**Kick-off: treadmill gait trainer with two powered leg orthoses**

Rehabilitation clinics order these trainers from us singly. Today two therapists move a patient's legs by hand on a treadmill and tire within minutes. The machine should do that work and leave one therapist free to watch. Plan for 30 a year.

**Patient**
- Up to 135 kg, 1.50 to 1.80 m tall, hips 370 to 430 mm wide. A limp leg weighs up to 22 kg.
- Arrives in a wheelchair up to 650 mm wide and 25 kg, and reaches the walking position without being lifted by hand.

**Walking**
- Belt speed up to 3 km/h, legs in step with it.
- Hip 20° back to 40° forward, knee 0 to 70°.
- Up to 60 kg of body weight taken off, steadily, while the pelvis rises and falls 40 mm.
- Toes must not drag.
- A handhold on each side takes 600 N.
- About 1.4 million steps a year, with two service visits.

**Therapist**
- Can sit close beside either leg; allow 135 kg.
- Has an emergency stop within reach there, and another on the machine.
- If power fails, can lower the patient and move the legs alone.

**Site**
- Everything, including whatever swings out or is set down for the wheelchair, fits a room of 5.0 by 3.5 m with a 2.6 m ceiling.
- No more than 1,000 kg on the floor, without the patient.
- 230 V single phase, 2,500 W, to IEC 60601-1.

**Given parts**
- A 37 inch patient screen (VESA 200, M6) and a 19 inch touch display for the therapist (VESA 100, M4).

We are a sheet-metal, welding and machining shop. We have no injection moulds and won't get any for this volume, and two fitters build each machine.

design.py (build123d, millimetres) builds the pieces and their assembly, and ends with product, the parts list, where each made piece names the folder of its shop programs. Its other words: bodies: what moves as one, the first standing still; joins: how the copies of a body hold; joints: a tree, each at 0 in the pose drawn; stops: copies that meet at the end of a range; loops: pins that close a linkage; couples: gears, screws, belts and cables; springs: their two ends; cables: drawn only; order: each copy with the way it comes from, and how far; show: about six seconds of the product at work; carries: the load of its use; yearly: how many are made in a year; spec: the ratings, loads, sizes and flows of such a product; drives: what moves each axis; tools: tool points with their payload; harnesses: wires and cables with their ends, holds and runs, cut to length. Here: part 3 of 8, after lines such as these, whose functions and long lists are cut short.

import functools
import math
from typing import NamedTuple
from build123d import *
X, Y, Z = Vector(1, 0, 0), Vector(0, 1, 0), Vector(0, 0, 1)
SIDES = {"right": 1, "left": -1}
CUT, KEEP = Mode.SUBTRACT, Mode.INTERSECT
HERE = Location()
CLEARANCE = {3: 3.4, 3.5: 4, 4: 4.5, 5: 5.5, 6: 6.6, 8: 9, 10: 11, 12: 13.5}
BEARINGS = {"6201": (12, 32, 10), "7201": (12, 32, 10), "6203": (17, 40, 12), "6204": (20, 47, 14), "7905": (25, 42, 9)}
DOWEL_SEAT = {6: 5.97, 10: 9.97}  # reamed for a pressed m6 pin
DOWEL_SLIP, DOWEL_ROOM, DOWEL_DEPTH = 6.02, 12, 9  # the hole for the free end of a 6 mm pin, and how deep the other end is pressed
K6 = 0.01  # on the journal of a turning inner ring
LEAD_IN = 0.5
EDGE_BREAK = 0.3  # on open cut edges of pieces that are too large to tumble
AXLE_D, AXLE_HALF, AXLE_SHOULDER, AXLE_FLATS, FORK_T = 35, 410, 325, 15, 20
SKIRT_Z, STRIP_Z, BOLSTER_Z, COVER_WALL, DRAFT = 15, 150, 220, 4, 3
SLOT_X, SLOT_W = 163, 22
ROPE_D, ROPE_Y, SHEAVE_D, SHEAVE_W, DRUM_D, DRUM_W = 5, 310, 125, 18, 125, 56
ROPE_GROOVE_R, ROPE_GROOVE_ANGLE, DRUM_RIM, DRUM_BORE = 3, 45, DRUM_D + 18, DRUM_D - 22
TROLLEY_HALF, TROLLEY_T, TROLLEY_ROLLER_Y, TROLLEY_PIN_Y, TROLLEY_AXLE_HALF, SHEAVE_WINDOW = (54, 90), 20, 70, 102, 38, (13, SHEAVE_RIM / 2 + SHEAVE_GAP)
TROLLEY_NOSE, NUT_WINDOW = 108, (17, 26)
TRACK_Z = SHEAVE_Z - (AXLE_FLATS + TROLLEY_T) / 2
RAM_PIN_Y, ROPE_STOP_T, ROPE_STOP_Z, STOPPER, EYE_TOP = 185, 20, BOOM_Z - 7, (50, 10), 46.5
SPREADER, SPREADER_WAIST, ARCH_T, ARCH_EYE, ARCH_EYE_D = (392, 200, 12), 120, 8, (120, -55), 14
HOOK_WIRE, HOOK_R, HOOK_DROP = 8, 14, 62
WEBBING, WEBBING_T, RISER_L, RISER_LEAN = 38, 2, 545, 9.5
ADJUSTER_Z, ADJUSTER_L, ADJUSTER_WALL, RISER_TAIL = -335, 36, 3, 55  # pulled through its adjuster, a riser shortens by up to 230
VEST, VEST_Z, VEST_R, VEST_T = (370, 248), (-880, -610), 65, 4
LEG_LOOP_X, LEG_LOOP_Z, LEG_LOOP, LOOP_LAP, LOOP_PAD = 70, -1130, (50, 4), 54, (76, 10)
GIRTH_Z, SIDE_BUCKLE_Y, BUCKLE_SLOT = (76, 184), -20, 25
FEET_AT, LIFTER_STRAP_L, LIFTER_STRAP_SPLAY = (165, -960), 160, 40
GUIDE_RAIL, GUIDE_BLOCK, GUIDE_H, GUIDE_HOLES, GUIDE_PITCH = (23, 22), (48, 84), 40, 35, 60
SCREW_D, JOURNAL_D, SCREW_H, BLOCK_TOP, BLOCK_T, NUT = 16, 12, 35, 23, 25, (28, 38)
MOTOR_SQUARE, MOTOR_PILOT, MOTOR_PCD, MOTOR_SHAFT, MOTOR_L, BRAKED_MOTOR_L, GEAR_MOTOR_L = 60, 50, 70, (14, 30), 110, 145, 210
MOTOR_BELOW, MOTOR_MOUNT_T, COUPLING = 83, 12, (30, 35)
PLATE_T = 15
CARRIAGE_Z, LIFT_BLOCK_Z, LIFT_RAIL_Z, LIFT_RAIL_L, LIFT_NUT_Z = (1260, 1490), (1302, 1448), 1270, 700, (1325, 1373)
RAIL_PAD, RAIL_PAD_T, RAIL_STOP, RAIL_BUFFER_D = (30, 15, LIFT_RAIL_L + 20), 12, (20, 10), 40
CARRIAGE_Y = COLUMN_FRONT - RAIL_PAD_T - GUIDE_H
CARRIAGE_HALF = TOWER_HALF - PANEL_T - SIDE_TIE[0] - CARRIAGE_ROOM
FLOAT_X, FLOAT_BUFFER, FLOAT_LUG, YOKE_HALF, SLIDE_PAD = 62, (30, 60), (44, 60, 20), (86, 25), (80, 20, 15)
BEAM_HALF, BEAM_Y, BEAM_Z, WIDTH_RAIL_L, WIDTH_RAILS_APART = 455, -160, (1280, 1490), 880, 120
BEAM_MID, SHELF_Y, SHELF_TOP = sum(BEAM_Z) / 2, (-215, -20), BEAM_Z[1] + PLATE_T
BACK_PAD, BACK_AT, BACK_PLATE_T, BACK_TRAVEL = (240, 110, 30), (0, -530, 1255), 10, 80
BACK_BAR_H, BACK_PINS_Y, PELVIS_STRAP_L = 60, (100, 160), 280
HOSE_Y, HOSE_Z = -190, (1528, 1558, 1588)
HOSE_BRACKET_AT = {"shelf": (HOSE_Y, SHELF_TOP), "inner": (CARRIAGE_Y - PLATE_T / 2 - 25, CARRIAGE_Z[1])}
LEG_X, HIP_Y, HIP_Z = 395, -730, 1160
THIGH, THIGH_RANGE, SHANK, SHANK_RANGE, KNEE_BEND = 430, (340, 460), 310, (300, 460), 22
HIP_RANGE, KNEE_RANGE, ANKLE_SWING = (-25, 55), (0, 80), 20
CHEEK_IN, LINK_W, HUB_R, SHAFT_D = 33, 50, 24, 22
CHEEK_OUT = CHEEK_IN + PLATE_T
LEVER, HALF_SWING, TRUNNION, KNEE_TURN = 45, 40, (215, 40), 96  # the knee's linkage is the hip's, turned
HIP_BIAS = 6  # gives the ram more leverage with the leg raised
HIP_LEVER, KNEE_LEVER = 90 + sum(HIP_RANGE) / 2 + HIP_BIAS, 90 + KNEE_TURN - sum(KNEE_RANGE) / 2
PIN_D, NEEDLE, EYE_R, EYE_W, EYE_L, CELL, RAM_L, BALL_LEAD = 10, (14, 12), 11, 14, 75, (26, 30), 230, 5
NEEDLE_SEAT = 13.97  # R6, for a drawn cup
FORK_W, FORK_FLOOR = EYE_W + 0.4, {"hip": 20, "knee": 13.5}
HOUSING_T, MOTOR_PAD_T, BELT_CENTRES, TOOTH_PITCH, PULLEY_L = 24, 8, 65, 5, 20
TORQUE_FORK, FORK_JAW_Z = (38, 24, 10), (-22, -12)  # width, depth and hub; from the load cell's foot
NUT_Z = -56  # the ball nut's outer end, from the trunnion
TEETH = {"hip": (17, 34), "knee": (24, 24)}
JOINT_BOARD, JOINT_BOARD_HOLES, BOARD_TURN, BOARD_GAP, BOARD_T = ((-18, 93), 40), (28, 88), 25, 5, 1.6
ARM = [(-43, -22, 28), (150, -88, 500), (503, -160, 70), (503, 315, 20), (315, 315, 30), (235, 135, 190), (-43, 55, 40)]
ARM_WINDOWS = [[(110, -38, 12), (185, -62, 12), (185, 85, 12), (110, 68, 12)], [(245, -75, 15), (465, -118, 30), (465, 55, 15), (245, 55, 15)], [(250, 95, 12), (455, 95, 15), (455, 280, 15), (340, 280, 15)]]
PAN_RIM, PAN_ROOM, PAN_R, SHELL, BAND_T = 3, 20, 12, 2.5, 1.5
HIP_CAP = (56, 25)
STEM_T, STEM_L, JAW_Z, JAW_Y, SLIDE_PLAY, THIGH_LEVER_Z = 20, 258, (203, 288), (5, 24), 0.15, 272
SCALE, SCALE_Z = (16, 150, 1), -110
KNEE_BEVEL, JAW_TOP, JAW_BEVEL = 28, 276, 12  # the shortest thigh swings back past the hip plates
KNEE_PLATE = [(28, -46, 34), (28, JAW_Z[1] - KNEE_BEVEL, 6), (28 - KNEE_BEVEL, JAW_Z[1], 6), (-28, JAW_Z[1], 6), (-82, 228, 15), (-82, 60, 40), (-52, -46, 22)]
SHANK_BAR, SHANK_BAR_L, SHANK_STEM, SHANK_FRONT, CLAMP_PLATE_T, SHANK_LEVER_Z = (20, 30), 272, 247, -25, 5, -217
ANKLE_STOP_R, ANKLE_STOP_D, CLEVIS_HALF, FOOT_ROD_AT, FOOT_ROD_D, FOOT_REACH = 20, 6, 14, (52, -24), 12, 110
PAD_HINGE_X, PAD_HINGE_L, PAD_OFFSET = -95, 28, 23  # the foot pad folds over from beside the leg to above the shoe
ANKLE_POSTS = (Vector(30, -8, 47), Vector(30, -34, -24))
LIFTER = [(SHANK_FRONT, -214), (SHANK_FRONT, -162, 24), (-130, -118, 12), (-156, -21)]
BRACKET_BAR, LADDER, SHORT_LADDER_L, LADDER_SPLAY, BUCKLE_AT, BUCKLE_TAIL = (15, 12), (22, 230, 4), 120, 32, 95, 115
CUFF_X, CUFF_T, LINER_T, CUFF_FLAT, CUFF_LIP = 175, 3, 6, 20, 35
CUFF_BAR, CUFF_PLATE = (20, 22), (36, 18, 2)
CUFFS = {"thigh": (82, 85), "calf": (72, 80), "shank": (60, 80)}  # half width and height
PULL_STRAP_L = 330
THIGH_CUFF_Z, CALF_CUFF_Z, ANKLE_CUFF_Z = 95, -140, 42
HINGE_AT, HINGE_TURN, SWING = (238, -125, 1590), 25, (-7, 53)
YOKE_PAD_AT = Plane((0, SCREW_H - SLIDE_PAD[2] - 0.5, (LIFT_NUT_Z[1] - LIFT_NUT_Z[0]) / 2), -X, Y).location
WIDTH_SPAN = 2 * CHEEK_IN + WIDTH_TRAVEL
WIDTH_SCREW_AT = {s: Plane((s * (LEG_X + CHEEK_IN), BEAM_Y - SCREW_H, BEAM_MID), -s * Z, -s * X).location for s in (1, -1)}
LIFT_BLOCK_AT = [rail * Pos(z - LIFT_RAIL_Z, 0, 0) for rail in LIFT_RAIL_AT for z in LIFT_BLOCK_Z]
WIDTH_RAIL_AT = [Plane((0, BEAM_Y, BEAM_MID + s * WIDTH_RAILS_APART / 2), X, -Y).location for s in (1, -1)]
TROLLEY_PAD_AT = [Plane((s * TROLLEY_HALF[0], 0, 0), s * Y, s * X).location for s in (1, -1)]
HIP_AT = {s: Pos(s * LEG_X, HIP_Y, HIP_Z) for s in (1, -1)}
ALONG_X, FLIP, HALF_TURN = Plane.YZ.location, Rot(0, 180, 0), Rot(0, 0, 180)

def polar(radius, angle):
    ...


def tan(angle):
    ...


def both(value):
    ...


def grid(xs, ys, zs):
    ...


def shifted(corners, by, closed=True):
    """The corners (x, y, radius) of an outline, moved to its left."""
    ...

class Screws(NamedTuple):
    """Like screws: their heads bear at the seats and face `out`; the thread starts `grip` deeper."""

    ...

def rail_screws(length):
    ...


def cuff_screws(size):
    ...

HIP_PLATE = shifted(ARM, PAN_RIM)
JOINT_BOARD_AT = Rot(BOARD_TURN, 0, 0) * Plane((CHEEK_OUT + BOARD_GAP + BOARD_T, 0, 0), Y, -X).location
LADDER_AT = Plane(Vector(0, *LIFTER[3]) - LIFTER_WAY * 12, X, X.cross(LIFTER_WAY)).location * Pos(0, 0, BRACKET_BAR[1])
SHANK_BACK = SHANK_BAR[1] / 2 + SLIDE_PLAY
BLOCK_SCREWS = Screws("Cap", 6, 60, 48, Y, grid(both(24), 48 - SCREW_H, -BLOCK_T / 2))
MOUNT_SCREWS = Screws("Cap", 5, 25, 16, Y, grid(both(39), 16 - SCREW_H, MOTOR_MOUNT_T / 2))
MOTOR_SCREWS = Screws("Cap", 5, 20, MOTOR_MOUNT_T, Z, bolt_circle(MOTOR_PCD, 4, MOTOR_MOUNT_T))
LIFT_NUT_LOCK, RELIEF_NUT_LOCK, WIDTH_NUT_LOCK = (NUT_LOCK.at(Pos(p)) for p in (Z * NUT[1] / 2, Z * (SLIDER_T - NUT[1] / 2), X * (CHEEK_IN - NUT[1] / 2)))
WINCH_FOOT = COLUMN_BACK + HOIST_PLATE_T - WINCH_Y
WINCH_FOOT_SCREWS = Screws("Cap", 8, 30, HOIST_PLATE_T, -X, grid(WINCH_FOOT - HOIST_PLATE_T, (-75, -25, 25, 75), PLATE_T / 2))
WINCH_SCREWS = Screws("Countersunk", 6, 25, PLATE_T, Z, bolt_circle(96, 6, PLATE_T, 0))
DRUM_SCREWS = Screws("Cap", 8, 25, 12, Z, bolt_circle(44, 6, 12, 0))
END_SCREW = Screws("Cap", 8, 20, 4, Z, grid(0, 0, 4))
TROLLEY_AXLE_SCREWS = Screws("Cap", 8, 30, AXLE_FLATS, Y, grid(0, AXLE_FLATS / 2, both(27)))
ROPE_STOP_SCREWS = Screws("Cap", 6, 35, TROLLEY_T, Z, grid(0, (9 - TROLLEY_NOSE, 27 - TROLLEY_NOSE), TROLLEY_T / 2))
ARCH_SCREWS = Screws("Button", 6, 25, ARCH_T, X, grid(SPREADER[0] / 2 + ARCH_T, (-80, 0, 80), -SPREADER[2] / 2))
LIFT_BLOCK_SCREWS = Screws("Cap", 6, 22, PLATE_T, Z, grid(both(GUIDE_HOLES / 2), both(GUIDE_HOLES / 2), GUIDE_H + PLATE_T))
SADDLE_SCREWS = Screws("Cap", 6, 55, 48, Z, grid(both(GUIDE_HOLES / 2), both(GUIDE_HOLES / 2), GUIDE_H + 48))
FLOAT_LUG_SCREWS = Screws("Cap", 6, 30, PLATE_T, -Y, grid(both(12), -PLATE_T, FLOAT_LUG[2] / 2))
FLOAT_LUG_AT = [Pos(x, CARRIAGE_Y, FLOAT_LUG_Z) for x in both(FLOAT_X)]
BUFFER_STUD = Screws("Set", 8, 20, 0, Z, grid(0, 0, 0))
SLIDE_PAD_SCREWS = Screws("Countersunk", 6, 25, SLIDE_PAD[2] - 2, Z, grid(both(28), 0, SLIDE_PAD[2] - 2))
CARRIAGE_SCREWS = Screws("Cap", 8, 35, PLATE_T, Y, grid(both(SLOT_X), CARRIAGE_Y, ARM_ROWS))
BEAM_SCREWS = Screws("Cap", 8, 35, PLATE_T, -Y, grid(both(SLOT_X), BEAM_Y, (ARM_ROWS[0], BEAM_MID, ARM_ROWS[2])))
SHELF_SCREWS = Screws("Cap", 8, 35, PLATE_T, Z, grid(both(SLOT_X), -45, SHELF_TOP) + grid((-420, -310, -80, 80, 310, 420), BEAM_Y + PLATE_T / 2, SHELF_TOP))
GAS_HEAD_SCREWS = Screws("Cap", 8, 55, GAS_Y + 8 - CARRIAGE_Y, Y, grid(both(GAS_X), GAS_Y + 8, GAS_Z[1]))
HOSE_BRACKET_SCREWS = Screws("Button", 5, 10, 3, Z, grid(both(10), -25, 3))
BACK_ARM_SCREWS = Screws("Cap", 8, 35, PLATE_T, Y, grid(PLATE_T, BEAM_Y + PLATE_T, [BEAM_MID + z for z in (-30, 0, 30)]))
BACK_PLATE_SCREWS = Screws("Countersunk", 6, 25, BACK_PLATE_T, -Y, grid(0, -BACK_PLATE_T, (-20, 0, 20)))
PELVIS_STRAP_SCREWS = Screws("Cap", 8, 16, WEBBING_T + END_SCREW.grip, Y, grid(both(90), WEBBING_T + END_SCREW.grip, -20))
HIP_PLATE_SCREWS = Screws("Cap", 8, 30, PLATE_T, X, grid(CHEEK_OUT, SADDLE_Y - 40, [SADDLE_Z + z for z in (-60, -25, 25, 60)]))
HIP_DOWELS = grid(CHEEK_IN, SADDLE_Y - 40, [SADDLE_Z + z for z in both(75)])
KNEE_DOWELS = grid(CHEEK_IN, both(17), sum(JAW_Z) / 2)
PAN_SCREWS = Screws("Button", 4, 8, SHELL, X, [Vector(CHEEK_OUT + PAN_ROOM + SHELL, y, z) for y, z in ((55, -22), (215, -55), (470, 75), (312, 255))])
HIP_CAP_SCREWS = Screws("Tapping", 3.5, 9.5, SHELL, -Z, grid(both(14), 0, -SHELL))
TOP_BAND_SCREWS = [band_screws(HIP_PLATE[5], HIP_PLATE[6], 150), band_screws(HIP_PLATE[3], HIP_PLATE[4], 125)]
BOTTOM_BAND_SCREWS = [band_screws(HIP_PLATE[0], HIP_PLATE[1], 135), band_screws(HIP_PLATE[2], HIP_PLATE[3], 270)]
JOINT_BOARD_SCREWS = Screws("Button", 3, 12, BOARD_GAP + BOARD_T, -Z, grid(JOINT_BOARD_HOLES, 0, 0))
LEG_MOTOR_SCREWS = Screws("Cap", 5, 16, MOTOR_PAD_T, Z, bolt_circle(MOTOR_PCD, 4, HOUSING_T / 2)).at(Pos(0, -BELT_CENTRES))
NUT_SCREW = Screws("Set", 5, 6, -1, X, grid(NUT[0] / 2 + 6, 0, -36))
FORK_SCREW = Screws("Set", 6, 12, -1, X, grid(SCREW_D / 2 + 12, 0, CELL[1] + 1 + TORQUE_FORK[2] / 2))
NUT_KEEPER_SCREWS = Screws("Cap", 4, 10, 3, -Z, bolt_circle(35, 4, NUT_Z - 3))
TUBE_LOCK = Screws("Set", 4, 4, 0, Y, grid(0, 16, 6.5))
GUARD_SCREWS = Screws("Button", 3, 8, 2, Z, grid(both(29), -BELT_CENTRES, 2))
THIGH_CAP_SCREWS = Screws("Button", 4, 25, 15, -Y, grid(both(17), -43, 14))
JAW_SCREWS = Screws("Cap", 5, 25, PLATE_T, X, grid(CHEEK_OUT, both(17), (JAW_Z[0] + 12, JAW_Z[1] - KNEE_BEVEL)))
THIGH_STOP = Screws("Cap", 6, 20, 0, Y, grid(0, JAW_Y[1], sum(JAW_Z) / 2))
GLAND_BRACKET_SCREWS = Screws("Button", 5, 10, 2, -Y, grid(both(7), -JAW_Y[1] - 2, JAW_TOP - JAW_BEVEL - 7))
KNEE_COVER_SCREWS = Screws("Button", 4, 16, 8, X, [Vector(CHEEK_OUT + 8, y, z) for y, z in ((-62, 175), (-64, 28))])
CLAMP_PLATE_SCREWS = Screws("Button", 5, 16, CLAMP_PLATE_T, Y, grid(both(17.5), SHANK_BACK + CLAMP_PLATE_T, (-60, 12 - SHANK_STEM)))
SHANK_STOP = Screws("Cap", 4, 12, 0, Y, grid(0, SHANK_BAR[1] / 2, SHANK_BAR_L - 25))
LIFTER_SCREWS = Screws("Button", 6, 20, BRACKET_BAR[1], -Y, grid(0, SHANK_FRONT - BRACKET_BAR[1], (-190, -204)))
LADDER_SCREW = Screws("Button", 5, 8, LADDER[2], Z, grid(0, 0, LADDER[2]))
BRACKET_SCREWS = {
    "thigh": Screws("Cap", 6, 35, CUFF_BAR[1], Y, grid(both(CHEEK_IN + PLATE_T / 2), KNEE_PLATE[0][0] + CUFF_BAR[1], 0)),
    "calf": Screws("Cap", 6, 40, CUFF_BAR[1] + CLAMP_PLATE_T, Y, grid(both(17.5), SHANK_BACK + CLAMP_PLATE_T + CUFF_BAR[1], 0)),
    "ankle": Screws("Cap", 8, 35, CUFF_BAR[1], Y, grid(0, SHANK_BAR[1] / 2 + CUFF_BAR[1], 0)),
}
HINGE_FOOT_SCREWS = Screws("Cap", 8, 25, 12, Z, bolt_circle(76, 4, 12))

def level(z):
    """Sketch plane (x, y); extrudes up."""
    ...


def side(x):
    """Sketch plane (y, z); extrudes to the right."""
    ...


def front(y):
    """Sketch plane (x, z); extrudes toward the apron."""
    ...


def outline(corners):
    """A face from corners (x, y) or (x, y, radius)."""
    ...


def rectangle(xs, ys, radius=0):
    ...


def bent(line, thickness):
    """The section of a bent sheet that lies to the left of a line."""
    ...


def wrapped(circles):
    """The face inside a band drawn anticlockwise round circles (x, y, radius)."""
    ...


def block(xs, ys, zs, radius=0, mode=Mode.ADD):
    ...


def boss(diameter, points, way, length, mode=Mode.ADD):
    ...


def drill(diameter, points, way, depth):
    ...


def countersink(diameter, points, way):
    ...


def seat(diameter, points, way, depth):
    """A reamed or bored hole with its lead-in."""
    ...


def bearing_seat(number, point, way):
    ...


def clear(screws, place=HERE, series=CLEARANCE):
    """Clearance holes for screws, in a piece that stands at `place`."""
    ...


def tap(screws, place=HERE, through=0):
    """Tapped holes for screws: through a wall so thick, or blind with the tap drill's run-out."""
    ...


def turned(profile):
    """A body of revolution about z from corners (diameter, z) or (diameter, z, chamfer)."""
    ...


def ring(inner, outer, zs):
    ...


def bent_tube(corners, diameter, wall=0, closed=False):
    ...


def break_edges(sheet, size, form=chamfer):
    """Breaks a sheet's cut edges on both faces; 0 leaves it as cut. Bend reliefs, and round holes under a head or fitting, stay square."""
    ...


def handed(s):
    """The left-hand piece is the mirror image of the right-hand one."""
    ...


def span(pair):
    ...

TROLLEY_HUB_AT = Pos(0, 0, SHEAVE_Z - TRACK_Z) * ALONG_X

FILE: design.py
def make_trolley_frame():
    (x, y), fork, tail = TROLLEY_HALF, EYE_W / 2 + 0.3, TROLLEY_PIN_Y + 13
    half = [(20, -TROLLEY_NOSE, 5), (20, -y, 5), (x, -y, 5), (x, y, 5), (20, y, 5), (20, tail, 3), (fork, tail, 1), (fork, y - 2, 2)]
    with BuildPart() as frame:
        with BuildSketch():
            add(outline(half + [(-a, b, r) for a, b, r in half[::-1]]))
            add(rectangle(*map(both, SHEAVE_WINDOW), 3), mode=CUT)
            with Locations(*grid(both(x - PLATE_T - NUT_WINDOW[0] / 2), both(TROLLEY_ROLLER_Y), 0)):  # for the rollers' nuts
                RectangleRounded(*NUT_WINDOW, 2, mode=CUT)
        extrude(amount=TROLLEY_T / 2, both=True)
        for s, pad in zip(SIDES.values(), TROLLEY_PAD_AT):
            tap(SLIDE_PAD_SCREWS.at(pad))
            drill(10, grid(s * x, both(TROLLEY_ROLLER_Y), 0), -s * X, PLATE_T)
        drill(DOWEL_SEAT[PIN_D], [(20, TROLLEY_PIN_Y, 0)], -X, 40)
        tap(TROLLEY_AXLE_SCREWS.at(TROLLEY_HUB_AT), through=TROLLEY_T)
        clear(ROPE_STOP_SCREWS)
    return frame.part


def make_trolley_axle():
    d, half = BEARINGS["6204"][0] - 0.01, TROLLEY_AXLE_HALF  # g6, a slip fit, for the inner ring stands still
    with BuildPart() as axle:
        turned([(0, -half), (d, -half, 1), (d, half, 1), (0, half)])
        with Locations(*grid(0, both(AXLE_FLATS / 2 + 5), both(half))):
            Box(30, 10, 2 * (half - SHEAVE_WINDOW[0] + 0.3), mode=CUT)
        clear(TROLLEY_AXLE_SCREWS)
    return axle.part


def make_rope_stop():
    """Leads the rope through the slot; the stopper over the spreader's eye lands on its foot."""
    nose, rope, top, foot = -TROLLEY_NOSE, -SHEAVE_D / 2, -TROLLEY_T / 2, ROPE_STOP_Z - TRACK_Z
    with BuildPart() as guide:
        with BuildSketch(side(-ROPE_STOP_T / 2)):
            add(outline([(nose, top), (nose, foot, 10), (rope + 12, foot, 2), (rope + 12, foot + 10), (rope + 6, foot + 16), (-SHEAVE_WINDOW[1] - 1, foot + 16, 3), (-SHEAVE_WINDOW[1] - 1, top)]))
        extrude(amount=ROPE_STOP_T)
        drill(2 * ROPE_D, [(0, rope, foot)], Z, 16)
        tap(ROPE_STOP_SCREWS)
    return guide.part


def make_end_washer():
    with BuildPart() as washer:
        with BuildSketch():
            Circle(24)
        extrude(amount=END_SCREW.grip)
        clear(END_SCREW)
    return washer.part


def make_winch_bracket():
    with BuildPart() as bracket:
        with BuildSketch():
            add(outline([(WINCH_FOOT, -92), (64, -56, 45), (64, 56, 45), (WINCH_FOOT, 92)]))
            Circle(35.3, mode=CUT)
        extrude(amount=PLATE_T)
        clear(WINCH_SCREWS)
        tap(WINCH_FOOT_SCREWS)
    return bracket.part


def make_drum():  # a plain barrel for one layer of rope
    barrel = DRUM_D - ROPE_D
    with BuildPart() as drum:
        turned([(20.05, 0, LEAD_IN), (DRUM_RIM, 0, 1), (DRUM_RIM, 5), (barrel, 5), (barrel, DRUM_W - 5), (DRUM_RIM, DRUM_W - 5), (DRUM_RIM, DRUM_W, 1), (DRUM_BORE, DRUM_W, 1), (DRUM_BORE, DRUM_SCREWS.grip), (20.05, DRUM_SCREWS.grip)])
        clear(DRUM_SCREWS)
        drill(5.5, [(0, barrel / 2, DRUM_W - 11)], -Y, 12)  # the rope's swaged stop lies behind this hole
    return drum.part


# ---- Spreader and harness

def make_spreader_plate(edge_break=EDGE_BREAK):
    half_x, half_y, waist = SPREADER[0] / 2, SPREADER[1] / 2, SPREADER_WAIST / 2
    edge = [(half_x, half_y), (half_x - 30, half_y, 40), (0, waist - 8, 400), (30 - half_x, half_y, 40), (-half_x, half_y)]
    with BuildPart() as plate:
        with BuildSketch():
            add(outline(edge + [(-x, -y, *r) for x, y, *r in edge]))
        extrude(amount=-SPREADER[2])
        Hole(5)  # M10
        for s in SIDES.values():
            tap(ARCH_SCREWS.sided(s))
        break_edges(plate, edge_break)
    return plate.part


def make_spreader_arch():
    y, z = ARCH_EYE
    half = [(y - 55, -22, 45), (y - 8, z - 15, 12), (y + 23, z - 15, 12), (y - 12, 4, 12)]
    with BuildPart() as arch:
        with BuildSketch(side(0)):
            add(outline(half + [(-a, b, r) for a, b, r in half[::-1]]))
            with Locations((y, z), (-y, z)):
                Circle(ARCH_EYE_D / 2, mode=CUT)
        extrude(amount=ARCH_T)
        clear(ARCH_SCREWS, Pos(SPREADER[0] / 2, 0, 0))
    return arch.part


def make_riser():
    r = HOOK_WIRE / 2
    turn = r * tan(55)
    lap = r - (turn + r - 0.5) / tan(20)
    with BuildPart() as riser:
        with BuildSketch(side(-WEBBING / 2)):
            add(bent([(-r, ADJUSTER_Z - RISER_TAIL), (-r, r, r), (turn, r, r), (0.5 - r, lap, 12), (0.5 - r, lap - 60)], WEBBING_T))
        extrude(amount=WEBBING)
    return riser.part


def make_vest_strap():
    """Carries the riser's adjuster on the vest."""
    y, jog = -HOOK_WIRE / 2, ADJUSTER_Z - RISER_TAIL - 5
    behind = y + ADJUSTER_WALL + WEBBING_T
    with BuildPart() as strap:
        with BuildSketch(side(-WEBBING / 2)):
            add(bent([(y, -RISER_L), (y, jog - 20, 12), (behind, jog, 12), (behind, ADJUSTER_Z + ADJUSTER_L / 2)], WEBBING_T))
        extrude(amount=WEBBING)
    return strap.part


def make_vest():
    x, y = VEST[0] / 2, VEST[1] / 2
    with BuildPart() as vest:
        with BuildSketch():
            add(bent([(12, -y), (x, -y, VEST_R), (x, y, VEST_R), (-x, y, VEST_R), (-x, -y, VEST_R), (-12, -y)], VEST_T))
        extrude(amount=span(VEST_Z))
        with BuildSketch(side(0)):  # room for the arms
            with Locations((0, span(VEST_Z) + 25)):
                Circle(58)
        extrude(amount=VEST[0], both=True, mode=CUT)
        with BuildSketch(front(0)):  # neckline
            with Locations((0, span(VEST_Z) + 35)):
                Circle(80)
        extrude(amount=VEST[1], mode=CUT)
    return vest.part

def make_girth_strap():
    """Runs round the back and through both side buckles, where its tails are pulled tight."""
    x, y, slot = VEST[0] / 2, VEST[1] / 2, SIDE_BUCKLE_Y + BUCKLE_SLOT - 1
    half = [(x, y, VEST_R), (x, slot, 2 * WEBBING_T), (x + 18, slot, 2 * WEBBING_T), (x + 18, slot + 70)]
    with BuildPart() as strap:
        with BuildSketch():
            add(bent([(-a, *rest) for a, *rest in half[::-1]] + half, WEBBING_T))
        extrude(amount=WEBBING / 2, both=True)
    return strap.part


def make_girth_tab():
    """Holds a side buckle on the vest's front."""
    x, y = VEST[0] / 2, VEST[1] / 2
    with BuildPart() as strap:
        with BuildSketch():
            add(bent([(x, SIDE_BUCKLE_Y - 5), (x, -y, VEST_R), (40, -y)], WEBBING_T))
        extrude(amount=WEBBING / 2, both=True)
    return strap.part


def loop_line(top):
    y, low = VEST[1] / 2, LEG_LOOP_Z - VEST_Z[0]
    return [(y, top), (y, low, 110), (-y - ADJUSTER_WALL, low, 110), (-y - ADJUSTER_WALL, top)]


def make_leg_loop():
    """Sewn to the vest's back; its front end goes through a buckle, which opens and draws it tight."""
    with BuildPart() as loop:
        with BuildSketch(side(0)):
            add(bent(loop_line(LOOP_LAP), LEG_LOOP[1]))
        extrude(amount=LEG_LOOP[0] / 2, both=True)
    return loop.part


def make_loop_pad():
    """Jersey-faced neoprene foam, bonded to the webbing."""
    with BuildPart() as pad:
        with BuildSketch(side(0)):
            add(bent(loop_line(-50)[::-1], LOOP_PAD[1]))
        extrude(amount=LOOP_PAD[0] / 2, both=True)
    return pad.part


INSTEP = (50, 72, 90)  # half width, height and length


def make_instep_strap():
    x, z, length = INSTEP
    with BuildPart() as strap:
        with BuildSketch(front(0)):
            add(bent([(1, z), (-x, z, 30), (-x, 0, 10), (x, 0, 10), (x, z, 30), (3, z)], 3))
        extrude(amount=length)
    return strap.part


def make_lifter_strap():
    top = INSTEP[1]
    with BuildPart() as strap:
        with BuildSketch(front(0)):
            add(bent([(0, top), (45, top, 30), (105, 0, 20), (LIFTER_STRAP_L, 0)], WEBBING_T))
        extrude(amount=12.5, both=True)
    return strap.part


def make_ankle_sleeve():
    x = INSTEP[0]
    with BuildPart() as sleeve:
        with BuildSketch(level(12)):
            add(bent([(-x, -45), (-x, 115, 42), (x, 115, 42), (x, -45)], 3))
        extrude(amount=170)
        with BuildSketch(side(0)):
            add(outline([(-50, 42), (5, 42, 20), (25, 190), (-50, 190)]))
        extrude(amount=2 * x, both=True, mode=CUT)
    return sleeve.part


# ---- Lift carriage and cross beam

def make_screw_block():
    with BuildPart() as housing:
        with BuildSketch():
            add(rectangle(both(32), (-SCREW_H, BLOCK_TOP), 2))
        extrude(amount=-BLOCK_T)
        bearing_seat("6201", (0, 0, 0), -Z)
        drill(25, [(0, 0, 0)], -Z, BLOCK_T)
        clear(BLOCK_SCREWS)
        drill(11, BLOCK_SCREWS.seats, Y, BLOCK_TOP)
    return housing.part


def make_motor_mount():
    ledge = MOUNT_SCREWS.seats[0].Y
    half = [(47, -SCREW_H), (47, ledge, 2), (33, ledge, 1), (33, 33, 4)]
    with BuildPart() as mount:
        with BuildSketch():
            add(outline(half + [(-x, *rest) for x, *rest in half[::-1]]))
            Circle(MOTOR_PILOT / 2 + 0.2, mode=CUT)
        extrude(amount=MOTOR_MOUNT_T)
        clear(MOTOR_SCREWS)
        clear(MOUNT_SCREWS)
    return mount.part


def make_lift_nut_block():
    """A yoke under the float springs: it can raise the carriage, but never pull it down."""
    (x, y), notch, floor = YOKE_HALF, SLIDE_PAD[0] / 2 + 5, YOKE_PAD_AT.position.Y
    half = [(x, -y, 10), (x, y, 10), (notch + 8, y, 3), (notch, floor, 11)]
    with BuildPart() as housing:
        with BuildSketch():
            add(outline(half + [(-a, b, r) for a, b, r in half[::-1]]))
        extrude(amount=span(LIFT_NUT_Z))
        seat(NUT[0], [(0, 0, 0)], Z, NUT[1])
        drill(20, [(0, 0, 0)], Z, span(LIFT_NUT_Z))
        tap(LIFT_NUT_LOCK, HALF_TURN, 14)
        tap(SLIDE_PAD_SCREWS.at(YOKE_PAD_AT))
        tap(BUFFER_STUD.at(*(Pos(a, 0, span(LIFT_NUT_Z)) for a in both(FLOAT_X))))
    return housing.part


def make_slide_pad():
    with BuildPart() as pad:
        with BuildSketch():
            RectangleRounded(*SLIDE_PAD[:2], 3)
        extrude(amount=SLIDE_PAD[2])
        clear(SLIDE_PAD_SCREWS)
        countersink(17.5, [p + Z * 2 for p in SLIDE_PAD_SCREWS.seats], -Z)
    return pad.part


def make_float_lug():
    width, reach, thickness = FLOAT_LUG
    with BuildPart() as lug:
        with BuildSketch():
            add(outline([(-width / 2, 0), (width / 2, 0), (width / 2, reach, 15), (-width / 2, reach, 15)]))
        extrude(amount=thickness)
        tap(FLOAT_LUG_SCREWS)
    return lug.part


def make_rail_stop():
    with BuildPart() as collar:
        with BuildSketch():
            Circle(RAIL_STOP[0] / 2)
        extrude(amount=RAIL_STOP[1])
        Hole(CLEARANCE[6] / 2)
    return collar.part


def make_carriage_plate():
    with BuildPart() as plate:
        with BuildSketch(front(CARRIAGE_Y)):
            add(rectangle(both(CARRIAGE_HALF), CARRIAGE_Z, 8))
            with Locations(*[(x, sum(CARRIAGE_Z) / 2) for x in both(92)]):
                RectangleRounded(80, 140, 20, mode=CUT)
        extrude(amount=PLATE_T)
        for screws in (LIFT_BLOCK_SCREWS.at(*LIFT_BLOCK_AT), FLOAT_LUG_SCREWS.at(*FLOAT_LUG_AT), CARRIAGE_SCREWS):
            clear(screws)
        tap(GAS_HEAD_SCREWS, through=PLATE_T)
        tap(HOSE_BRACKET_SCREWS.at(*(Pos(x, *HOSE_BRACKET_AT["inner"]) * HALF_TURN for x in both(SLOT_X))))
    return plate.part


def make_carriage_arm():
    place = Pos(SLOT_X, 0, BEAM_MID)
    with BuildPart() as arm:
        with BuildSketch(side(-PLATE_T / 2)):
            add(rectangle((BEAM_Y + PLATE_T, CARRIAGE_Y - PLATE_T), both(span(BEAM_Z) / 2), 2))
        extrude(amount=PLATE_T)
        for screws in (CARRIAGE_SCREWS, BEAM_SCREWS, SHELF_SCREWS):
            tap(screws, place)
    return arm.part


def make_cross_beam(edge_break=EDGE_BREAK):
    place = Pos(0, BEAM_Y, BEAM_MID)
    with BuildPart() as beam:
        with BuildSketch(front(PLATE_T)):
            RectangleRounded(2 * BEAM_HALF, span(BEAM_Z), 4)
        extrude(amount=PLATE_T)
        clear(BEAM_SCREWS, place)
        clear(BACK_ARM_SCREWS, place)
        tap(SHELF_SCREWS, place)
        tap(rail_screws(WIDTH_RAIL_L).at(*WIDTH_RAIL_AT), place, PLATE_T)
        for screw in WIDTH_SCREW_AT.values():
            tap(BLOCK_SCREWS.at(screw, screw * Pos(0, 0, WIDTH_SPAN) * FLIP), place, PLATE_T)
        break_edges(beam, edge_break)
    return beam.part


def make_beam_shelf(edge_break=EDGE_BREAK):
    with BuildPart() as shelf:
        with BuildSketch():
            add(outline([(BEAM_HALF, SHELF_Y[0], 8), (BEAM_HALF, -120, 20), (300, SHELF_Y[1], 20), (-300, SHELF_Y[1], 20), (-BEAM_HALF, -120, 20), (-BEAM_HALF, SHELF_Y[0], 8)]))
        extrude(amount=-PLATE_T)
        clear(SHELF_SCREWS, Pos(0, 0, SHELF_TOP))
        tap(HINGE_FOOT_SCREWS.at(*(Pos(x, HINGE_AT[1]) for x in both(HINGE_AT[0]))), through=PLATE_T)
        tap(HOSE_BRACKET_SCREWS.at(*(Pos(x, HOSE_Y) * HALF_TURN for x in both(SLOT_X))), through=PLATE_T)
        break_edges(shelf, edge_break)
    return shelf.part


def make_hose_bracket(place):
    foot = HOSE_BRACKET_AT[place][1]
    with BuildPart() as bracket:
        with BuildSketch(side(-19)):
            add(bent([(-36, 0), (3, 0, 6), (3, HOSE_Z[-1] - foot + 16)], 3))
        extrude(amount=38)
        clear(HOSE_BRACKET_SCREWS)
        drill(20.4, grid(0, 0, [z - foot for z in HOSE_Z]), Y, 3)
    return bracket.part


def make_saddle():
    """Carries one leg on the cross beam; its origin lies on the width screw."""
    place = Pos(LEG_X, BEAM_Y - SCREW_H, BEAM_MID)
    back, half = SCREW_H - GUIDE_H, WIDTH_RAILS_APART / 2 + GUIDE_BLOCK[0] / 2
    upper = [(22, 24, 5), (back, 24, 10.5), (back, half), (back - SADDLE_SCREWS.grip, half)]
    with BuildPart() as saddle:
        with BuildSketch(side(-CHEEK_IN)):
            add(outline(upper + [(y, -z, *r) for y, z, *r in upper[::-1]]))
        extrude(amount=2 * CHEEK_IN)
        seat(NUT[0], [(CHEEK_IN, 0, 0)], -X, NUT[1])
        drill(20, [(CHEEK_IN, 0, 0)], -X, 2 * CHEEK_IN)
        tap(WIDTH_NUT_LOCK, through=14)
        clear(SADDLE_SCREWS.at(*(rail * Pos(LEG_X, 0, 0) for rail in WIDTH_RAIL_AT)), place)
        for s in SIDES.values():
            tap(HIP_PLATE_SCREWS.sided(s).at(HIP_AT[1]), place)
            drill(DOWEL_SEAT[6], [HIP_AT[1].position - place.position + Vector(s * p.X, p.Y, p.Z) for p in HIP_DOWELS], -s * X, DOWEL_DEPTH + 0.5)
    return saddle.part


# ---- Back rest: pad and straps hold the pelvis on the hip axes

def make_back_arm():
    y, z, half, nose = BEAM_Y - BACK_AT[1], BEAM_MID - BACK_AT[2], BACK_BAR_H / 2, BACK_PINS_Y[0] - 20
    root = (WIDTH_RAILS_APART - GUIDE_RAIL[0]) / 2 - 5
    with BuildPart() as arm:
        with BuildSketch(side(PLATE_T / 2)):
            add(outline([(y, z + root), (y - 55, z + root, 40), (y - 190, half, 30), (nose, half, 10), (nose, -half, 10), (y - 150, -half, 50), (y - 40, z - root, 15), (y, z - root)]))
        extrude(amount=PLATE_T)
        seat(DOWEL_SEAT[PIN_D], grid(PLATE_T / 2, BACK_PINS_Y, 0), X, PLATE_T)
        drill(8, [(PLATE_T / 2, sum(BACK_PINS_Y) / 2, 0)], X, PLATE_T)  # M8
        tap(BACK_ARM_SCREWS, Pos(BACK_AT))
    return arm.part


def make_back_slide():
    ends = (BACK_PINS_Y[0], BACK_PINS_Y[1] + BACK_TRAVEL)
    with BuildPart() as slide:
        with BuildSketch(side(-PLATE_T / 2)):
            add(rectangle((0, ends[1] + 25), both(BACK_BAR_H / 2), 2))
            with Locations((sum(ends) / 2, 0)):
                SlotOverall(span(ends) + PIN_D + 0.1, PIN_D + 0.7, mode=CUT)
        extrude(amount=PLATE_T)
        tap(BACK_PLATE_SCREWS)
    return slide.part


def make_back_plate():
    with BuildPart() as plate:
        with BuildSketch(front(0)):
            RectangleRounded(*BACK_PAD[:2], 25)
        extrude(amount=BACK_PLATE_T)
        clear(BACK_PLATE_SCREWS)
        tap(PELVIS_STRAP_SCREWS, through=BACK_PLATE_T)
    return plate.part


def make_back_pad():
    with BuildPart() as pad:
        with BuildSketch():
            RectangleRounded(*BACK_PAD[:2], 25)
        extrude(amount=BACK_PAD[2], taper=2)
        fillet(pad.edges().group_by(Axis.Z)[-1], 12)
    return pad.part


def make_pelvis_strap():
    fold = 5 * WEBBING_T
    with BuildPart() as strap:
        with BuildSketch(side(-WEBBING / 2)):
            add(bent([(0, 28), (0, -PELVIS_STRAP_L, 2 * WEBBING_T), (fold, -PELVIS_STRAP_L, 2 * WEBBING_T), (fold, -35)], WEBBING_T))
        extrude(amount=WEBBING)
        drill(CLEARANCE[8], [(0, 0, 0)], Y, WEBBING_T)
    return strap.part


# ---- Hip and knee joints

def joint_features(turn, bias=0):
    """Bearing seat, stop groove, trunnion seat and the board's holes, alike at hip and knee."""
    frame = Rot(turn, 0, 0)
    bearing_seat("6203", (CHEEK_IN, 0, 0), X)
    drill(34, [(CHEEK_IN, 0, 0)], X, PLATE_T)
    trunnion = (frame * Pos(CHEEK_IN, *TRUNNION)).position
    seat(NEEDLE_SEAT, [trunnion], X, NEEDLE[1] + 0.5)  # its floor shuts in cup and pin
    drill(6.5, [trunnion], X, PLATE_T)
    with BuildSketch(side(CHEEK_IN)) as groove:  # its ends stop the lever pin 2 degrees beyond the range
        with BuildLine(mode=Mode.PRIVATE):
            arc = CenterArc((0, 0), LEVER, turn + bias + 90 - HALF_SWING - 2, 2 * HALF_SWING + 4)
        SlotArc(arc, PIN_D + 1)
    extrude(groove.sketch, 8, X, mode=CUT)
    extrude(frame * Rot(BOARD_TURN, 0, 0) * (side(CHEEK_IN) * rectangle((57, 82), both(18), 5.5)), PLATE_T, mode=CUT)
    tap(JOINT_BOARD_SCREWS.at(frame * JOINT_BOARD_AT))


def make_hip_plate(s):
    with BuildPart() as plate:
        with BuildSketch(side(CHEEK_IN)):
            add(outline(HIP_PLATE))
            add([outline(window) for window in ARM_WINDOWS], mode=CUT)
        extrude(amount=PLATE_T)
        joint_features(0, HIP_BIAS)
        clear(HIP_PLATE_SCREWS)
        seat(DOWEL_SLIP, HIP_DOWELS, X, DOWEL_ROOM)
        tap(PAN_SCREWS._replace(grip=PAN_ROOM + SHELL), through=PLATE_T)
        for screws in TOP_BAND_SCREWS + BOTTOM_BAND_SCREWS:
            tap(screws)
        handed(s)
    return plate.part


def make_knee_plate(s, edge_break=EDGE_BREAK):
    with BuildPart() as plate:
        with BuildSketch(side(CHEEK_IN)):
            add(outline(KNEE_PLATE))
        extrude(amount=PLATE_T)
        break_edges(plate, edge_break)
        joint_features(KNEE_TURN)
        clear(JAW_SCREWS)
        seat(DOWEL_SLIP, KNEE_DOWELS, X, DOWEL_ROOM)
        tap(KNEE_COVER_SCREWS, through=PLATE_T)
        tap(BRACKET_SCREWS["thigh"].at(Pos(0, 0, THIGH_CUFF_Z)))
        drill(8, [(CHEEK_IN, 0, THIGH_LEVER_Z)], X, PLATE_T)  # M8
        handed(s)
    return plate.part


def lever_features(angle, floor):
    """Shaft bore, lever pin bore and the fork for the rod eye."""
    seat(SHAFT_D, [(LINK_W / 2, 0, 0)], -X, LINK_W)
    seat(DOWEL_SEAT[PIN_D], [(LINK_W / 2, *polar(LEVER, angle))], -X, LINK_W)
    block(both(FORK_W / 2), both(2 * LEVER), (floor, 2 * LEVER), mode=CUT)


def make_thigh_link():
    nose, stop = THIGH_CAP_SCREWS.seats[0].Y + THIGH_CAP_SCREWS.grip, THIGH_STOP.seats[0].Z
    with BuildPart() as link:
        with BuildSketch(side(-LINK_W / 2)) as profile:
            add(wrapped([(0, 0, HUB_R), (*polar(LEVER, HIP_LEVER), EYE_R), (nose + 8, 34, 8), (nose + 8, -2, 8)]))
            add(rectangle(both(STEM_T / 2), (-STEM_L, 0), 2))
            fillet([v for v in profile.vertices() if abs(abs(v.X) - STEM_T / 2) < 0.01 and -HUB_R < v.Y < 0], 16)
        extrude(amount=LINK_W)
        lever_features(HIP_LEVER, FORK_FLOOR["hip"])
        tap(THIGH_CAP_SCREWS)
        with BuildSketch(front(STEM_T / 2)):  # the stop screw's slot
            with Locations((0, stop - sum(THIGH_RANGE) / 2)):
                SlotOverall(span(THIGH_RANGE) + THIGH_STOP.d + 0.1, THIGH_STOP.d + 1, rotation=90)
        extrude(amount=7, mode=CUT)
        with BuildSketch(front(-STEM_T / 2)):
            with Locations((0, SCALE_Z)):
                RectangleRounded(SCALE[0] + 0.6, SCALE[1] + 0.6, 3.5)
        extrude(amount=-SCALE[2], mode=CUT)
    return link.part


def make_length_scale():
    with BuildPart() as scale_strip:
        with BuildSketch():
            RectangleRounded(*SCALE[:2], 3.5)
        extrude(amount=SCALE[2])
    return scale_strip.part


def make_shank_link():
    with BuildPart() as link:
        with BuildSketch(side(-LINK_W / 2)) as profile:
            add(wrapped([(0, 0, HUB_R), (*polar(LEVER, KNEE_LEVER), EYE_R)]))
            add(rectangle((SHANK_FRONT, SHANK_BACK), (-SHANK_STEM, 5), 1))
            fillet([v for v in profile.vertices() if min(abs(v.X - y) for y in (SHANK_FRONT, SHANK_BACK)) < 0.01 and v.Y > -HUB_R], 16)
        extrude(amount=LINK_W)
        lever_features(KNEE_LEVER, FORK_FLOOR["knee"])
        with BuildSketch(front(HUB_R)):
            add(rectangle(both(SHANK_BAR[0] / 2 + SLIDE_PLAY), (-SHANK_STEM - 20, SHANK_BAR_L - SHANK_RANGE[0] + 10), 8.5))
        extrude(amount=HUB_R + SHANK_BACK, mode=CUT)
        tap(CLAMP_PLATE_SCREWS)
        tap(BRACKET_SCREWS["calf"].at(Pos(0, 0, CALF_CUFF_Z)))
        tap(LIFTER_SCREWS, through=10)
        drill(8, [(-LINK_W / 2, 0, SHANK_LEVER_Z)], X, LINK_W)  # M8, for a lever on either side
    return link.part


def make_joint_shaft():
    bore, width, pressed = BEARINGS["6203"][0] - 0.025, BEARINGS["6203"][2], SHAFT_D + 0.06  # the inner rings slide on, in retaining compound
    with BuildPart() as shaft:
        turned([(0, -CHEEK_IN - width), (bore, -CHEEK_IN - width, LEAD_IN), (bore, -CHEEK_IN), (pressed, -CHEEK_IN, LEAD_IN), (pressed, CHEEK_IN, LEAD_IN), (bore, CHEEK_IN),
                (bore, CHEEK_IN + width, LEAD_IN), (12, CHEEK_IN + width), (12, CHEEK_IN + width + 2.4, 0.3), (0, CHEEK_IN + width + 2.4)])
    return shaft.part


LIMIT_MAGNET_R = 12


def make_magnet_carrier():
    with BuildPart() as carrier:
        with BuildSketch():
            Circle(15.5)
        extrude(amount=5.5)
        drill(12.1, [(0, 0, 0)], Z, 3)
        drill(6.1, [(0, 0, 5.5)], -Z, 2.5)
        drill(3.1, [(LIMIT_MAGNET_R, 0, 5.5)], -Z, 2)
    return carrier.part


def make_joint_board():
    with BuildPart() as board:
        with BuildSketch():
            add(rectangle(JOINT_BOARD[0], both(JOINT_BOARD[1] / 2), 3))
        extrude(amount=BOARD_T)
        drill(3.2, JOINT_BOARD_SCREWS.seats, Z, BOARD_T)
    return board.part


# ---- Ball screw actuator, alike at hip and knee

def make_nut_housing():
    half = HOUSING_T / 2
    with BuildPart() as housing:
        with BuildSketch(level(-half)):
            add(rectangle(both(CHEEK_IN - 0.3), (-BELT_CENTRES - 31, 27), 5))
        extrude(amount=HOUSING_T)
        block(both(CHEEK_IN), (-BELT_CENTRES - 40, 32 - BELT_CENTRES), (-half, half - MOTOR_PAD_T), mode=CUT)
        for s in (1, -1):
            bearing_seat("7905", (0, 0, s * half), -s * Z)
            seat(DOWEL_SEAT[PIN_D], [(s * (CHEEK_IN - 0.3), 0, 0)], -s * X, 9.7)
        drill(36, [(0, 0, -half)], Z, HOUSING_T)
        drill(MOTOR_PILOT + 0.4, [(0, -BELT_CENTRES, half)], -Z, MOTOR_PAD_T)
        clear(LEG_MOTOR_SCREWS)
        tap(GUARD_SCREWS.at(Pos(0, 0, half)), through=MOTOR_PAD_T)
    return housing.part


def make_belt_guard(joint):
    wall, room = 1.5, PULLEY_L + 3
    motor, nut = (round(tip_radius(teeth) + 3.7) for teeth in TEETH[joint])
    with BuildPart() as guard:
        with BuildSketch():
            add(wrapped([(0, 0, nut + wall), (0, -BELT_CENTRES, motor + wall)]))
        extrude(amount=room + wall)
        block(both(CHEEK_IN - 0.5), (-BELT_CENTRES - 7, 7 - BELT_CENTRES), (0, GUARD_SCREWS.grip), 3)
        with BuildSketch():
            add(wrapped([(0, 0, nut), (0, -BELT_CENTRES, motor)]))
        extrude(amount=room, mode=CUT)
        drill(35, [(0, 0, room)], Z, wall)
        drill(10, [(p.X, p.Y, 0) for p in LEG_MOTOR_SCREWS.seats], Z, 6)
        clear(GUARD_SCREWS)
    return guard.part


SLEEVE_THREAD = (24, 1.5, 34.5, 42)  # diameter, pitch, from, to


def make_nut_sleeve():
    half, (d, _, start, end) = HOUSING_T / 2, SLEEVE_THREAD
    with BuildPart() as sleeve:
        turned([(NUT[0], NUT_Z, LEAD_IN), (42, NUT_Z, 0.5), (42, -half - 2, 0.5), (30, -half - 2), (30, -half), (25 + K6, -half), (25 + K6, 31, LEAD_IN), (21.6, 31), (21.6, start), (d, start), (d, end, 1),
                (17.5, end), (17.5, NUT_Z + NUT[1]), (NUT[0], NUT_Z + NUT[1])])
        tap(NUT_SCREW, through=8)
        tap(NUT_KEEPER_SCREWS)
    return sleeve.part


def make_guide_tube():
    """Locks pulley and bearings on the nut sleeve, and guards the screw's tail."""
    d, pitch = SLEEVE_THREAD[:2]
    with BuildPart() as tube:
        turned([(d, 0, LEAD_IN), (31, 0, 0.5), (31, 28, 2), (d - pitch, 28), (d - pitch, 14), (d, 14)])
        drill(5, [(-20, 0, 20)], X, 40)  # for a pin spanner
        tap(TUBE_LOCK, through=5)
    return tube.part


def make_rod_eye():
    half = [(6, 0), (6, EYE_L - 30, 20), (EYE_W / 2, EYE_L - 25, 5), (EYE_W / 2, EYE_L)]
    with BuildPart() as eye:
        with BuildSketch(side(-EYE_W / 2)) as profile:
            Circle(EYE_R)
            add(outline(half + [(-y, *rest) for y, *rest in half[::-1]]))
            fillet([v for v in profile.vertices() if 1 < v.Y < EYE_R], 8)
        extrude(amount=EYE_W)
        seat(NEEDLE_SEAT, [(EYE_W / 2, 0, 0)], -X, EYE_W)
        tap(Screws("Set", 8, 10, 0, Z, grid(0, 0, EYE_L)))
    return eye.part


def make_torque_fork():
    """Fast on the ball screw, it straddles the load cell and slides on the rod eye's flats: the cell feels only thrust."""
    (width, depth, hub), gap, room, roof = TORQUE_FORK, EYE_W / 2 + 0.03, CELL[0] / 2 + 1, CELL[1] + 1
    half = [(width / 2, roof + hub, 2), (width / 2, FORK_JAW_Z[0], 6), (gap, FORK_JAW_Z[0], 1), (gap, FORK_JAW_Z[1], 0.5), (room, FORK_JAW_Z[1], 5.5), (room, roof, 5.5)]
    with BuildPart() as fork:
        with BuildSketch(front(depth / 2)):
            add(outline(half + [(-x, z, r) for x, z, r in half[::-1]]))
        extrude(amount=depth)
        drill(SCREW_D + 0.03, [(0, 0, roof + hub)], -Z, hub + 1)
        for turn in (HERE, HALF_TURN):
            tap(FORK_SCREW.at(turn), through=14)
    return fork.part


# ---- Length slides, ankle and cuffs

def make_thigh_jaw():
    middle = Pos(0, 0, sum(JAW_Z) / 2)
    with BuildPart() as jaw:
        block(both(CHEEK_IN), JAW_Y, (-span(JAW_Z) / 2, JAW_TOP - middle.position.Z))
        chamfer(jaw.edges().group_by(Axis.Z)[-1].sort_by(Axis.Y)[-1], JAW_BEVEL)
        block(both(LINK_W / 2 + SLIDE_PLAY), (0, STEM_T / 2 + SLIDE_PLAY), both(span(JAW_Z)), mode=CUT)
        for s in SIDES.values():
            tap(JAW_SCREWS.sided(s), middle)
            drill(DOWEL_SEAT[6], [(s * CHEEK_IN, KNEE_DOWELS[1].Y, 0)], -s * X, DOWEL_DEPTH + 0.5)
        tap(THIGH_STOP, middle, span(JAW_Y))
        tap(GLAND_BRACKET_SCREWS, middle * HALF_TURN, span(JAW_Y))
    return jaw.part


def make_shank_plate():
    with BuildPart() as plate:
        with BuildSketch(front(SHANK_BACK + CLAMP_PLATE_T)):
            add(rectangle(both(LINK_W / 2), (-SHANK_STEM, -38), 3))
            with Locations((0, SHANK_STOP.seats[0].Z - sum(SHANK_RANGE) / 2)):
                SlotOverall(span(SHANK_RANGE) + 7.2, 8, rotation=90, mode=CUT)
        extrude(amount=CLAMP_PLATE_T)
        clear(CLAMP_PLATE_SCREWS)
        clear(BRACKET_SCREWS["calf"].at(Pos(0, 0, CALF_CUFF_Z)))
    return plate.part


def make_shank_bar():
    half_x, half_y = SHANK_BAR[0] / 2, SHANK_BAR[1] / 2
    with BuildPart() as bar:
        block(both(half_x), both(half_y), (-14, SHANK_BAR_L))
        seat(NEEDLE_SEAT, [(half_x, 0, 0)], -X, SHANK_BAR[0])
        drill(round(ANKLE_STOP_D + 4 * polar(ANKLE_STOP_R, ANKLE_SWING / 2)[1]), [(half_x, 0, ANKLE_STOP_R)], -X, SHANK_BAR[0])
        tap(SHANK_STOP)
        tap(BRACKET_SCREWS["ankle"].at(Pos(0, 0, ANKLE_CUFF_Z)))
        drill(5, [(half_x, ANKLE_POSTS[0].Y, ANKLE_POSTS[0].Z)], -X, SHANK_BAR[0])  # M5
    return bar.part


def make_ankle_clevis():
    gap, (rod_x, rod_z) = SHANK_BAR[0] / 2 + 0.3, FOOT_ROD_AT
    with BuildPart() as clevis:
        with BuildSketch(front(CLEVIS_HALF)):
            add(outline([(-20, -37, 4), (rod_x + 18, -37, 4), (rod_x + 18, -11, 4), (20, -11, 5.5), (20, 29, 2), (gap, 29, 1), (gap, -25, 5.5), (-gap, -25, 5.5), (-gap, 29, 1), (-20, 29, 2)]))
        extrude(amount=2 * CLEVIS_HALF)
        seat(DOWEL_SEAT[PIN_D], [(-20, 0, 0)], X, 40)
        drill(DOWEL_SEAT[ANKLE_STOP_D], [(-20, 0, ANKLE_STOP_R)], X, 40)
        drill(FOOT_ROD_D + 0.2, [(rod_x, -CLEVIS_HALF, rod_z)], Y, 2 * CLEVIS_HALF)
        drill(8, [(rod_x, 0, rod_z)], X, 18)  # M8
        drill(5, [(ANKLE_POSTS[1].X, -CLEVIS_HALF, ANKLE_POSTS[1].Z)], Y, 2 * CLEVIS_HALF)  # M5
    return clevis.part

FOOT_ROD = [(Vector(0, 26, 0), 0), (Vector(0, PAD_OFFSET - FOOT_REACH, 0), 24), (Vector(PAD_HINGE_X - FOOT_ROD_AT[0] - 11, PAD_OFFSET - FOOT_REACH, 0), 0)]
FOOT_PAD = (32, 80)
PAD_ARM_L = CUFF_X + PAD_HINGE_X + FOOT_PAD[1] / 2


def make_foot_rod():
    with BuildPart() as rod:
        bent_tube(FOOT_ROD, FOOT_ROD_D)
        drill(6.1, [(PAD_HINGE_X - FOOT_ROD_AT[0], -FOOT_REACH, 0)], Y, 2 * PAD_OFFSET)
    return rod.part


def make_pad_hinge():
    """One pin holds it on the foot rod and carries the pad's arm, which lies on the channel's floor either way."""
    r = FOOT_ROD_D / 2
    with BuildPart() as hinge:
        with BuildSketch(side(-PAD_HINGE_L / 2)):
            add(outline([(-13, -12, 3), (PAD_OFFSET + 11, -12, 3), (PAD_OFFSET + 11, 10, 3), (-13, 10, 3)]))
            with Locations((0, 10)):
                SlotCenterToCenter(20, 2 * r + 0.2, rotation=90, mode=CUT)
        extrude(amount=PAD_HINGE_L)
        drill(FOOT_ROD_D + 0.1, [(-PAD_HINGE_L / 2, PAD_OFFSET, 0)], X, PAD_HINGE_L)
        drill(DOWEL_SEAT[6], [(0, -13, 0)], Y, 13 + PAD_OFFSET)
    return hinge.part


def make_pad_arm():
    with BuildPart() as arm:
        turned([(0, -5), (FOOT_ROD_D, -5), (FOOT_ROD_D, PAD_ARM_L, 1), (0, PAD_ARM_L)])
        with BuildSketch(Plane.XZ):  # a ball end, to turn over the floor
            add(rectangle((0, FOOT_ROD_D), (-FOOT_ROD_D, 0)))
            Circle(FOOT_ROD_D / 2, mode=CUT)
        revolve(axis=Axis.Z, mode=CUT)
        drill(6.1, [(0, -FOOT_ROD_D, 0)], Y, 2 * FOOT_ROD_D)
    return arm.part


def make_foot_pad():
    with BuildPart() as pad:
        ring(FOOT_ROD_D + 0.1, FOOT_PAD[0], (0, FOOT_PAD[1]))
    return pad.part


def make_lifter_bracket():
    with BuildPart() as bracket:
        with BuildSketch(side(-BRACKET_BAR[0] / 2)):
            add(bent(LIFTER, BRACKET_BAR[1]))
        extrude(amount=BRACKET_BAR[0])
        clear(LIFTER_SCREWS)
        tap(LADDER_SCREW.at(LADDER_AT), through=BRACKET_BAR[1])
    return bracket.part


def make_cuff_bracket(which, size):
    screws, back, (height, t) = BRACKET_SCREWS[which], CUFFS[size][0], CUFF_BAR
    root, start = screws.seats[0].Y - t, max(p.X for p in screws.seats) + 9
    with BuildPart() as bracket:
        with BuildSketch(level(-height / 2)):
            add(bent([(-CUFF_X - CUFF_FLAT, back), (-66 - back + root, back, t), (-66, root, 2 * t), (start, root)], t))
            if which == "ankle":  # a pad with two lips that straddle the shank bar
                add(rectangle(both(20), (root - 6, root + t), 3))
                add(rectangle(both(SHANK_BAR[0] / 2 + 0.2), (0, root)), mode=CUT)
        extrude(amount=height)
        clear(screws)
        tap(cuff_screws(size).at(Pos(-CUFF_X, 0, 0)))
    return bracket.part


def make_cuff_plate():  # spreads the screws' pull over the shell
    with BuildPart() as plate:
        with BuildSketch(front(0)):
            RectangleRounded(*CUFF_PLATE[:2], 4)
        extrude(amount=CUFF_PLATE[2])
        clear(cuff_screws("thigh"), Pos(0, CUFFS["thigh"][0] - CUFF_T, 0))
    return plate.part


def cuff_line(size):
    half = CUFFS[size][0]
    return [(half, -CUFF_LIP), (half, half, half - CUFF_FLAT), (-half, half, half - CUFF_FLAT), (-half, -CUFF_LIP)]


def make_cuff(size):
    with BuildPart() as cuff:
        with BuildSketch():
            add(bent(cuff_line(size), CUFF_T))
        extrude(amount=CUFFS[size][1] / 2, both=True)
        fillet(cuff.edges().filter_by(Axis.X).group_by(Axis.Y)[0], 15)
        clear(cuff_screws(size))
    return cuff.part


def make_cuff_liner(size):
    with BuildPart() as liner:
        with BuildSketch():
            add(bent(shifted(cuff_line(size), CUFF_T, False), LINER_T))
        extrude(amount=CUFFS[size][1] / 2, both=True)
        fillet(liner.edges().filter_by(Axis.X).group_by(Axis.Y)[0], 15)
        with BuildSketch(front(CUFFS[size][0] - CUFF_T)):
            RectangleRounded(CUFF_PLATE[0] + 1, CUFF_PLATE[1] + 1, 4)
        extrude(amount=LINER_T, mode=CUT)
    return liner.part


def make_cuff_strap(size):
    half = CUFFS[size][0]
    with BuildPart() as strap:
        with BuildSketch():
            add(bent([(half, 10), (half, -half - 15, half - CUFF_FLAT), (-half, -half - 15, half - CUFF_FLAT), (-half, 10)], WEBBING_T))
        extrude(amount=WEBBING / 2, both=True)
    return strap.part


def make_pull_strap():
    with BuildPart() as strap:
        with BuildSketch(front(0)):
            add(rectangle(both(CUFF_FLAT - 5), (0, PULL_STRAP_L), 4))
        extrude(amount=-WEBBING_T)
    return strap.part


# ---- Leg covers

def pan_form(inset=0, skirt=0):
    with BuildPart() as form:
        with BuildSketch(side(CHEEK_OUT - skirt)):
            add(outline(shifted(ARM, inset - skirt * tan(DRAFT))))
        extrude(amount=skirt + PAN_ROOM + SHELL - inset, taper=DRAFT)
        fillet(form.edges().group_by(Axis.X)[-1], PAN_R - inset)
    return form.part


def make_arm_pan(s):
    with BuildPart() as pan:
        add(pan_form())
        add(pan_form(SHELL, 1), mode=CUT)
        clear(PAN_SCREWS)
        clear(HIP_CAP_SCREWS.at(ALONG_X * Pos(0, 0, CHEEK_OUT + PAN_ROOM + SHELL)))
        handed(s)
    return pan.part


def make_arm_band(line, screws, glands, edge_break=EDGE_BREAK):
    with BuildPart() as band:
        with BuildSketch(side(0)):
            add(bent(line, BAND_T))
        extrude(amount=CHEEK_OUT - 0.3, both=True)
        for pair in screws:
            clear(pair)
        for gland in glands:
            drill(20.4, [gland.position], -Plane(gland).z_dir, BAND_T)
        break_edges(band, edge_break)
    return band.part


def make_hip_cap():
    with BuildPart() as cap:
        with BuildSketch():
            Circle(HIP_CAP[0] / 2)
        extrude(amount=HIP_CAP[1])
        fillet(cap.edges().group_by(Axis.Z)[-1], 5)
        drill(HIP_CAP[0] - 2 * SHELL, [(0, 0, 0)], Z, HIP_CAP[1] - 4)
        boss(9, [p + Z * SHELL for p in HIP_CAP_SCREWS.seats], Z, HIP_CAP[1] - 3)
        tap(HIP_CAP_SCREWS)
    return cap.part
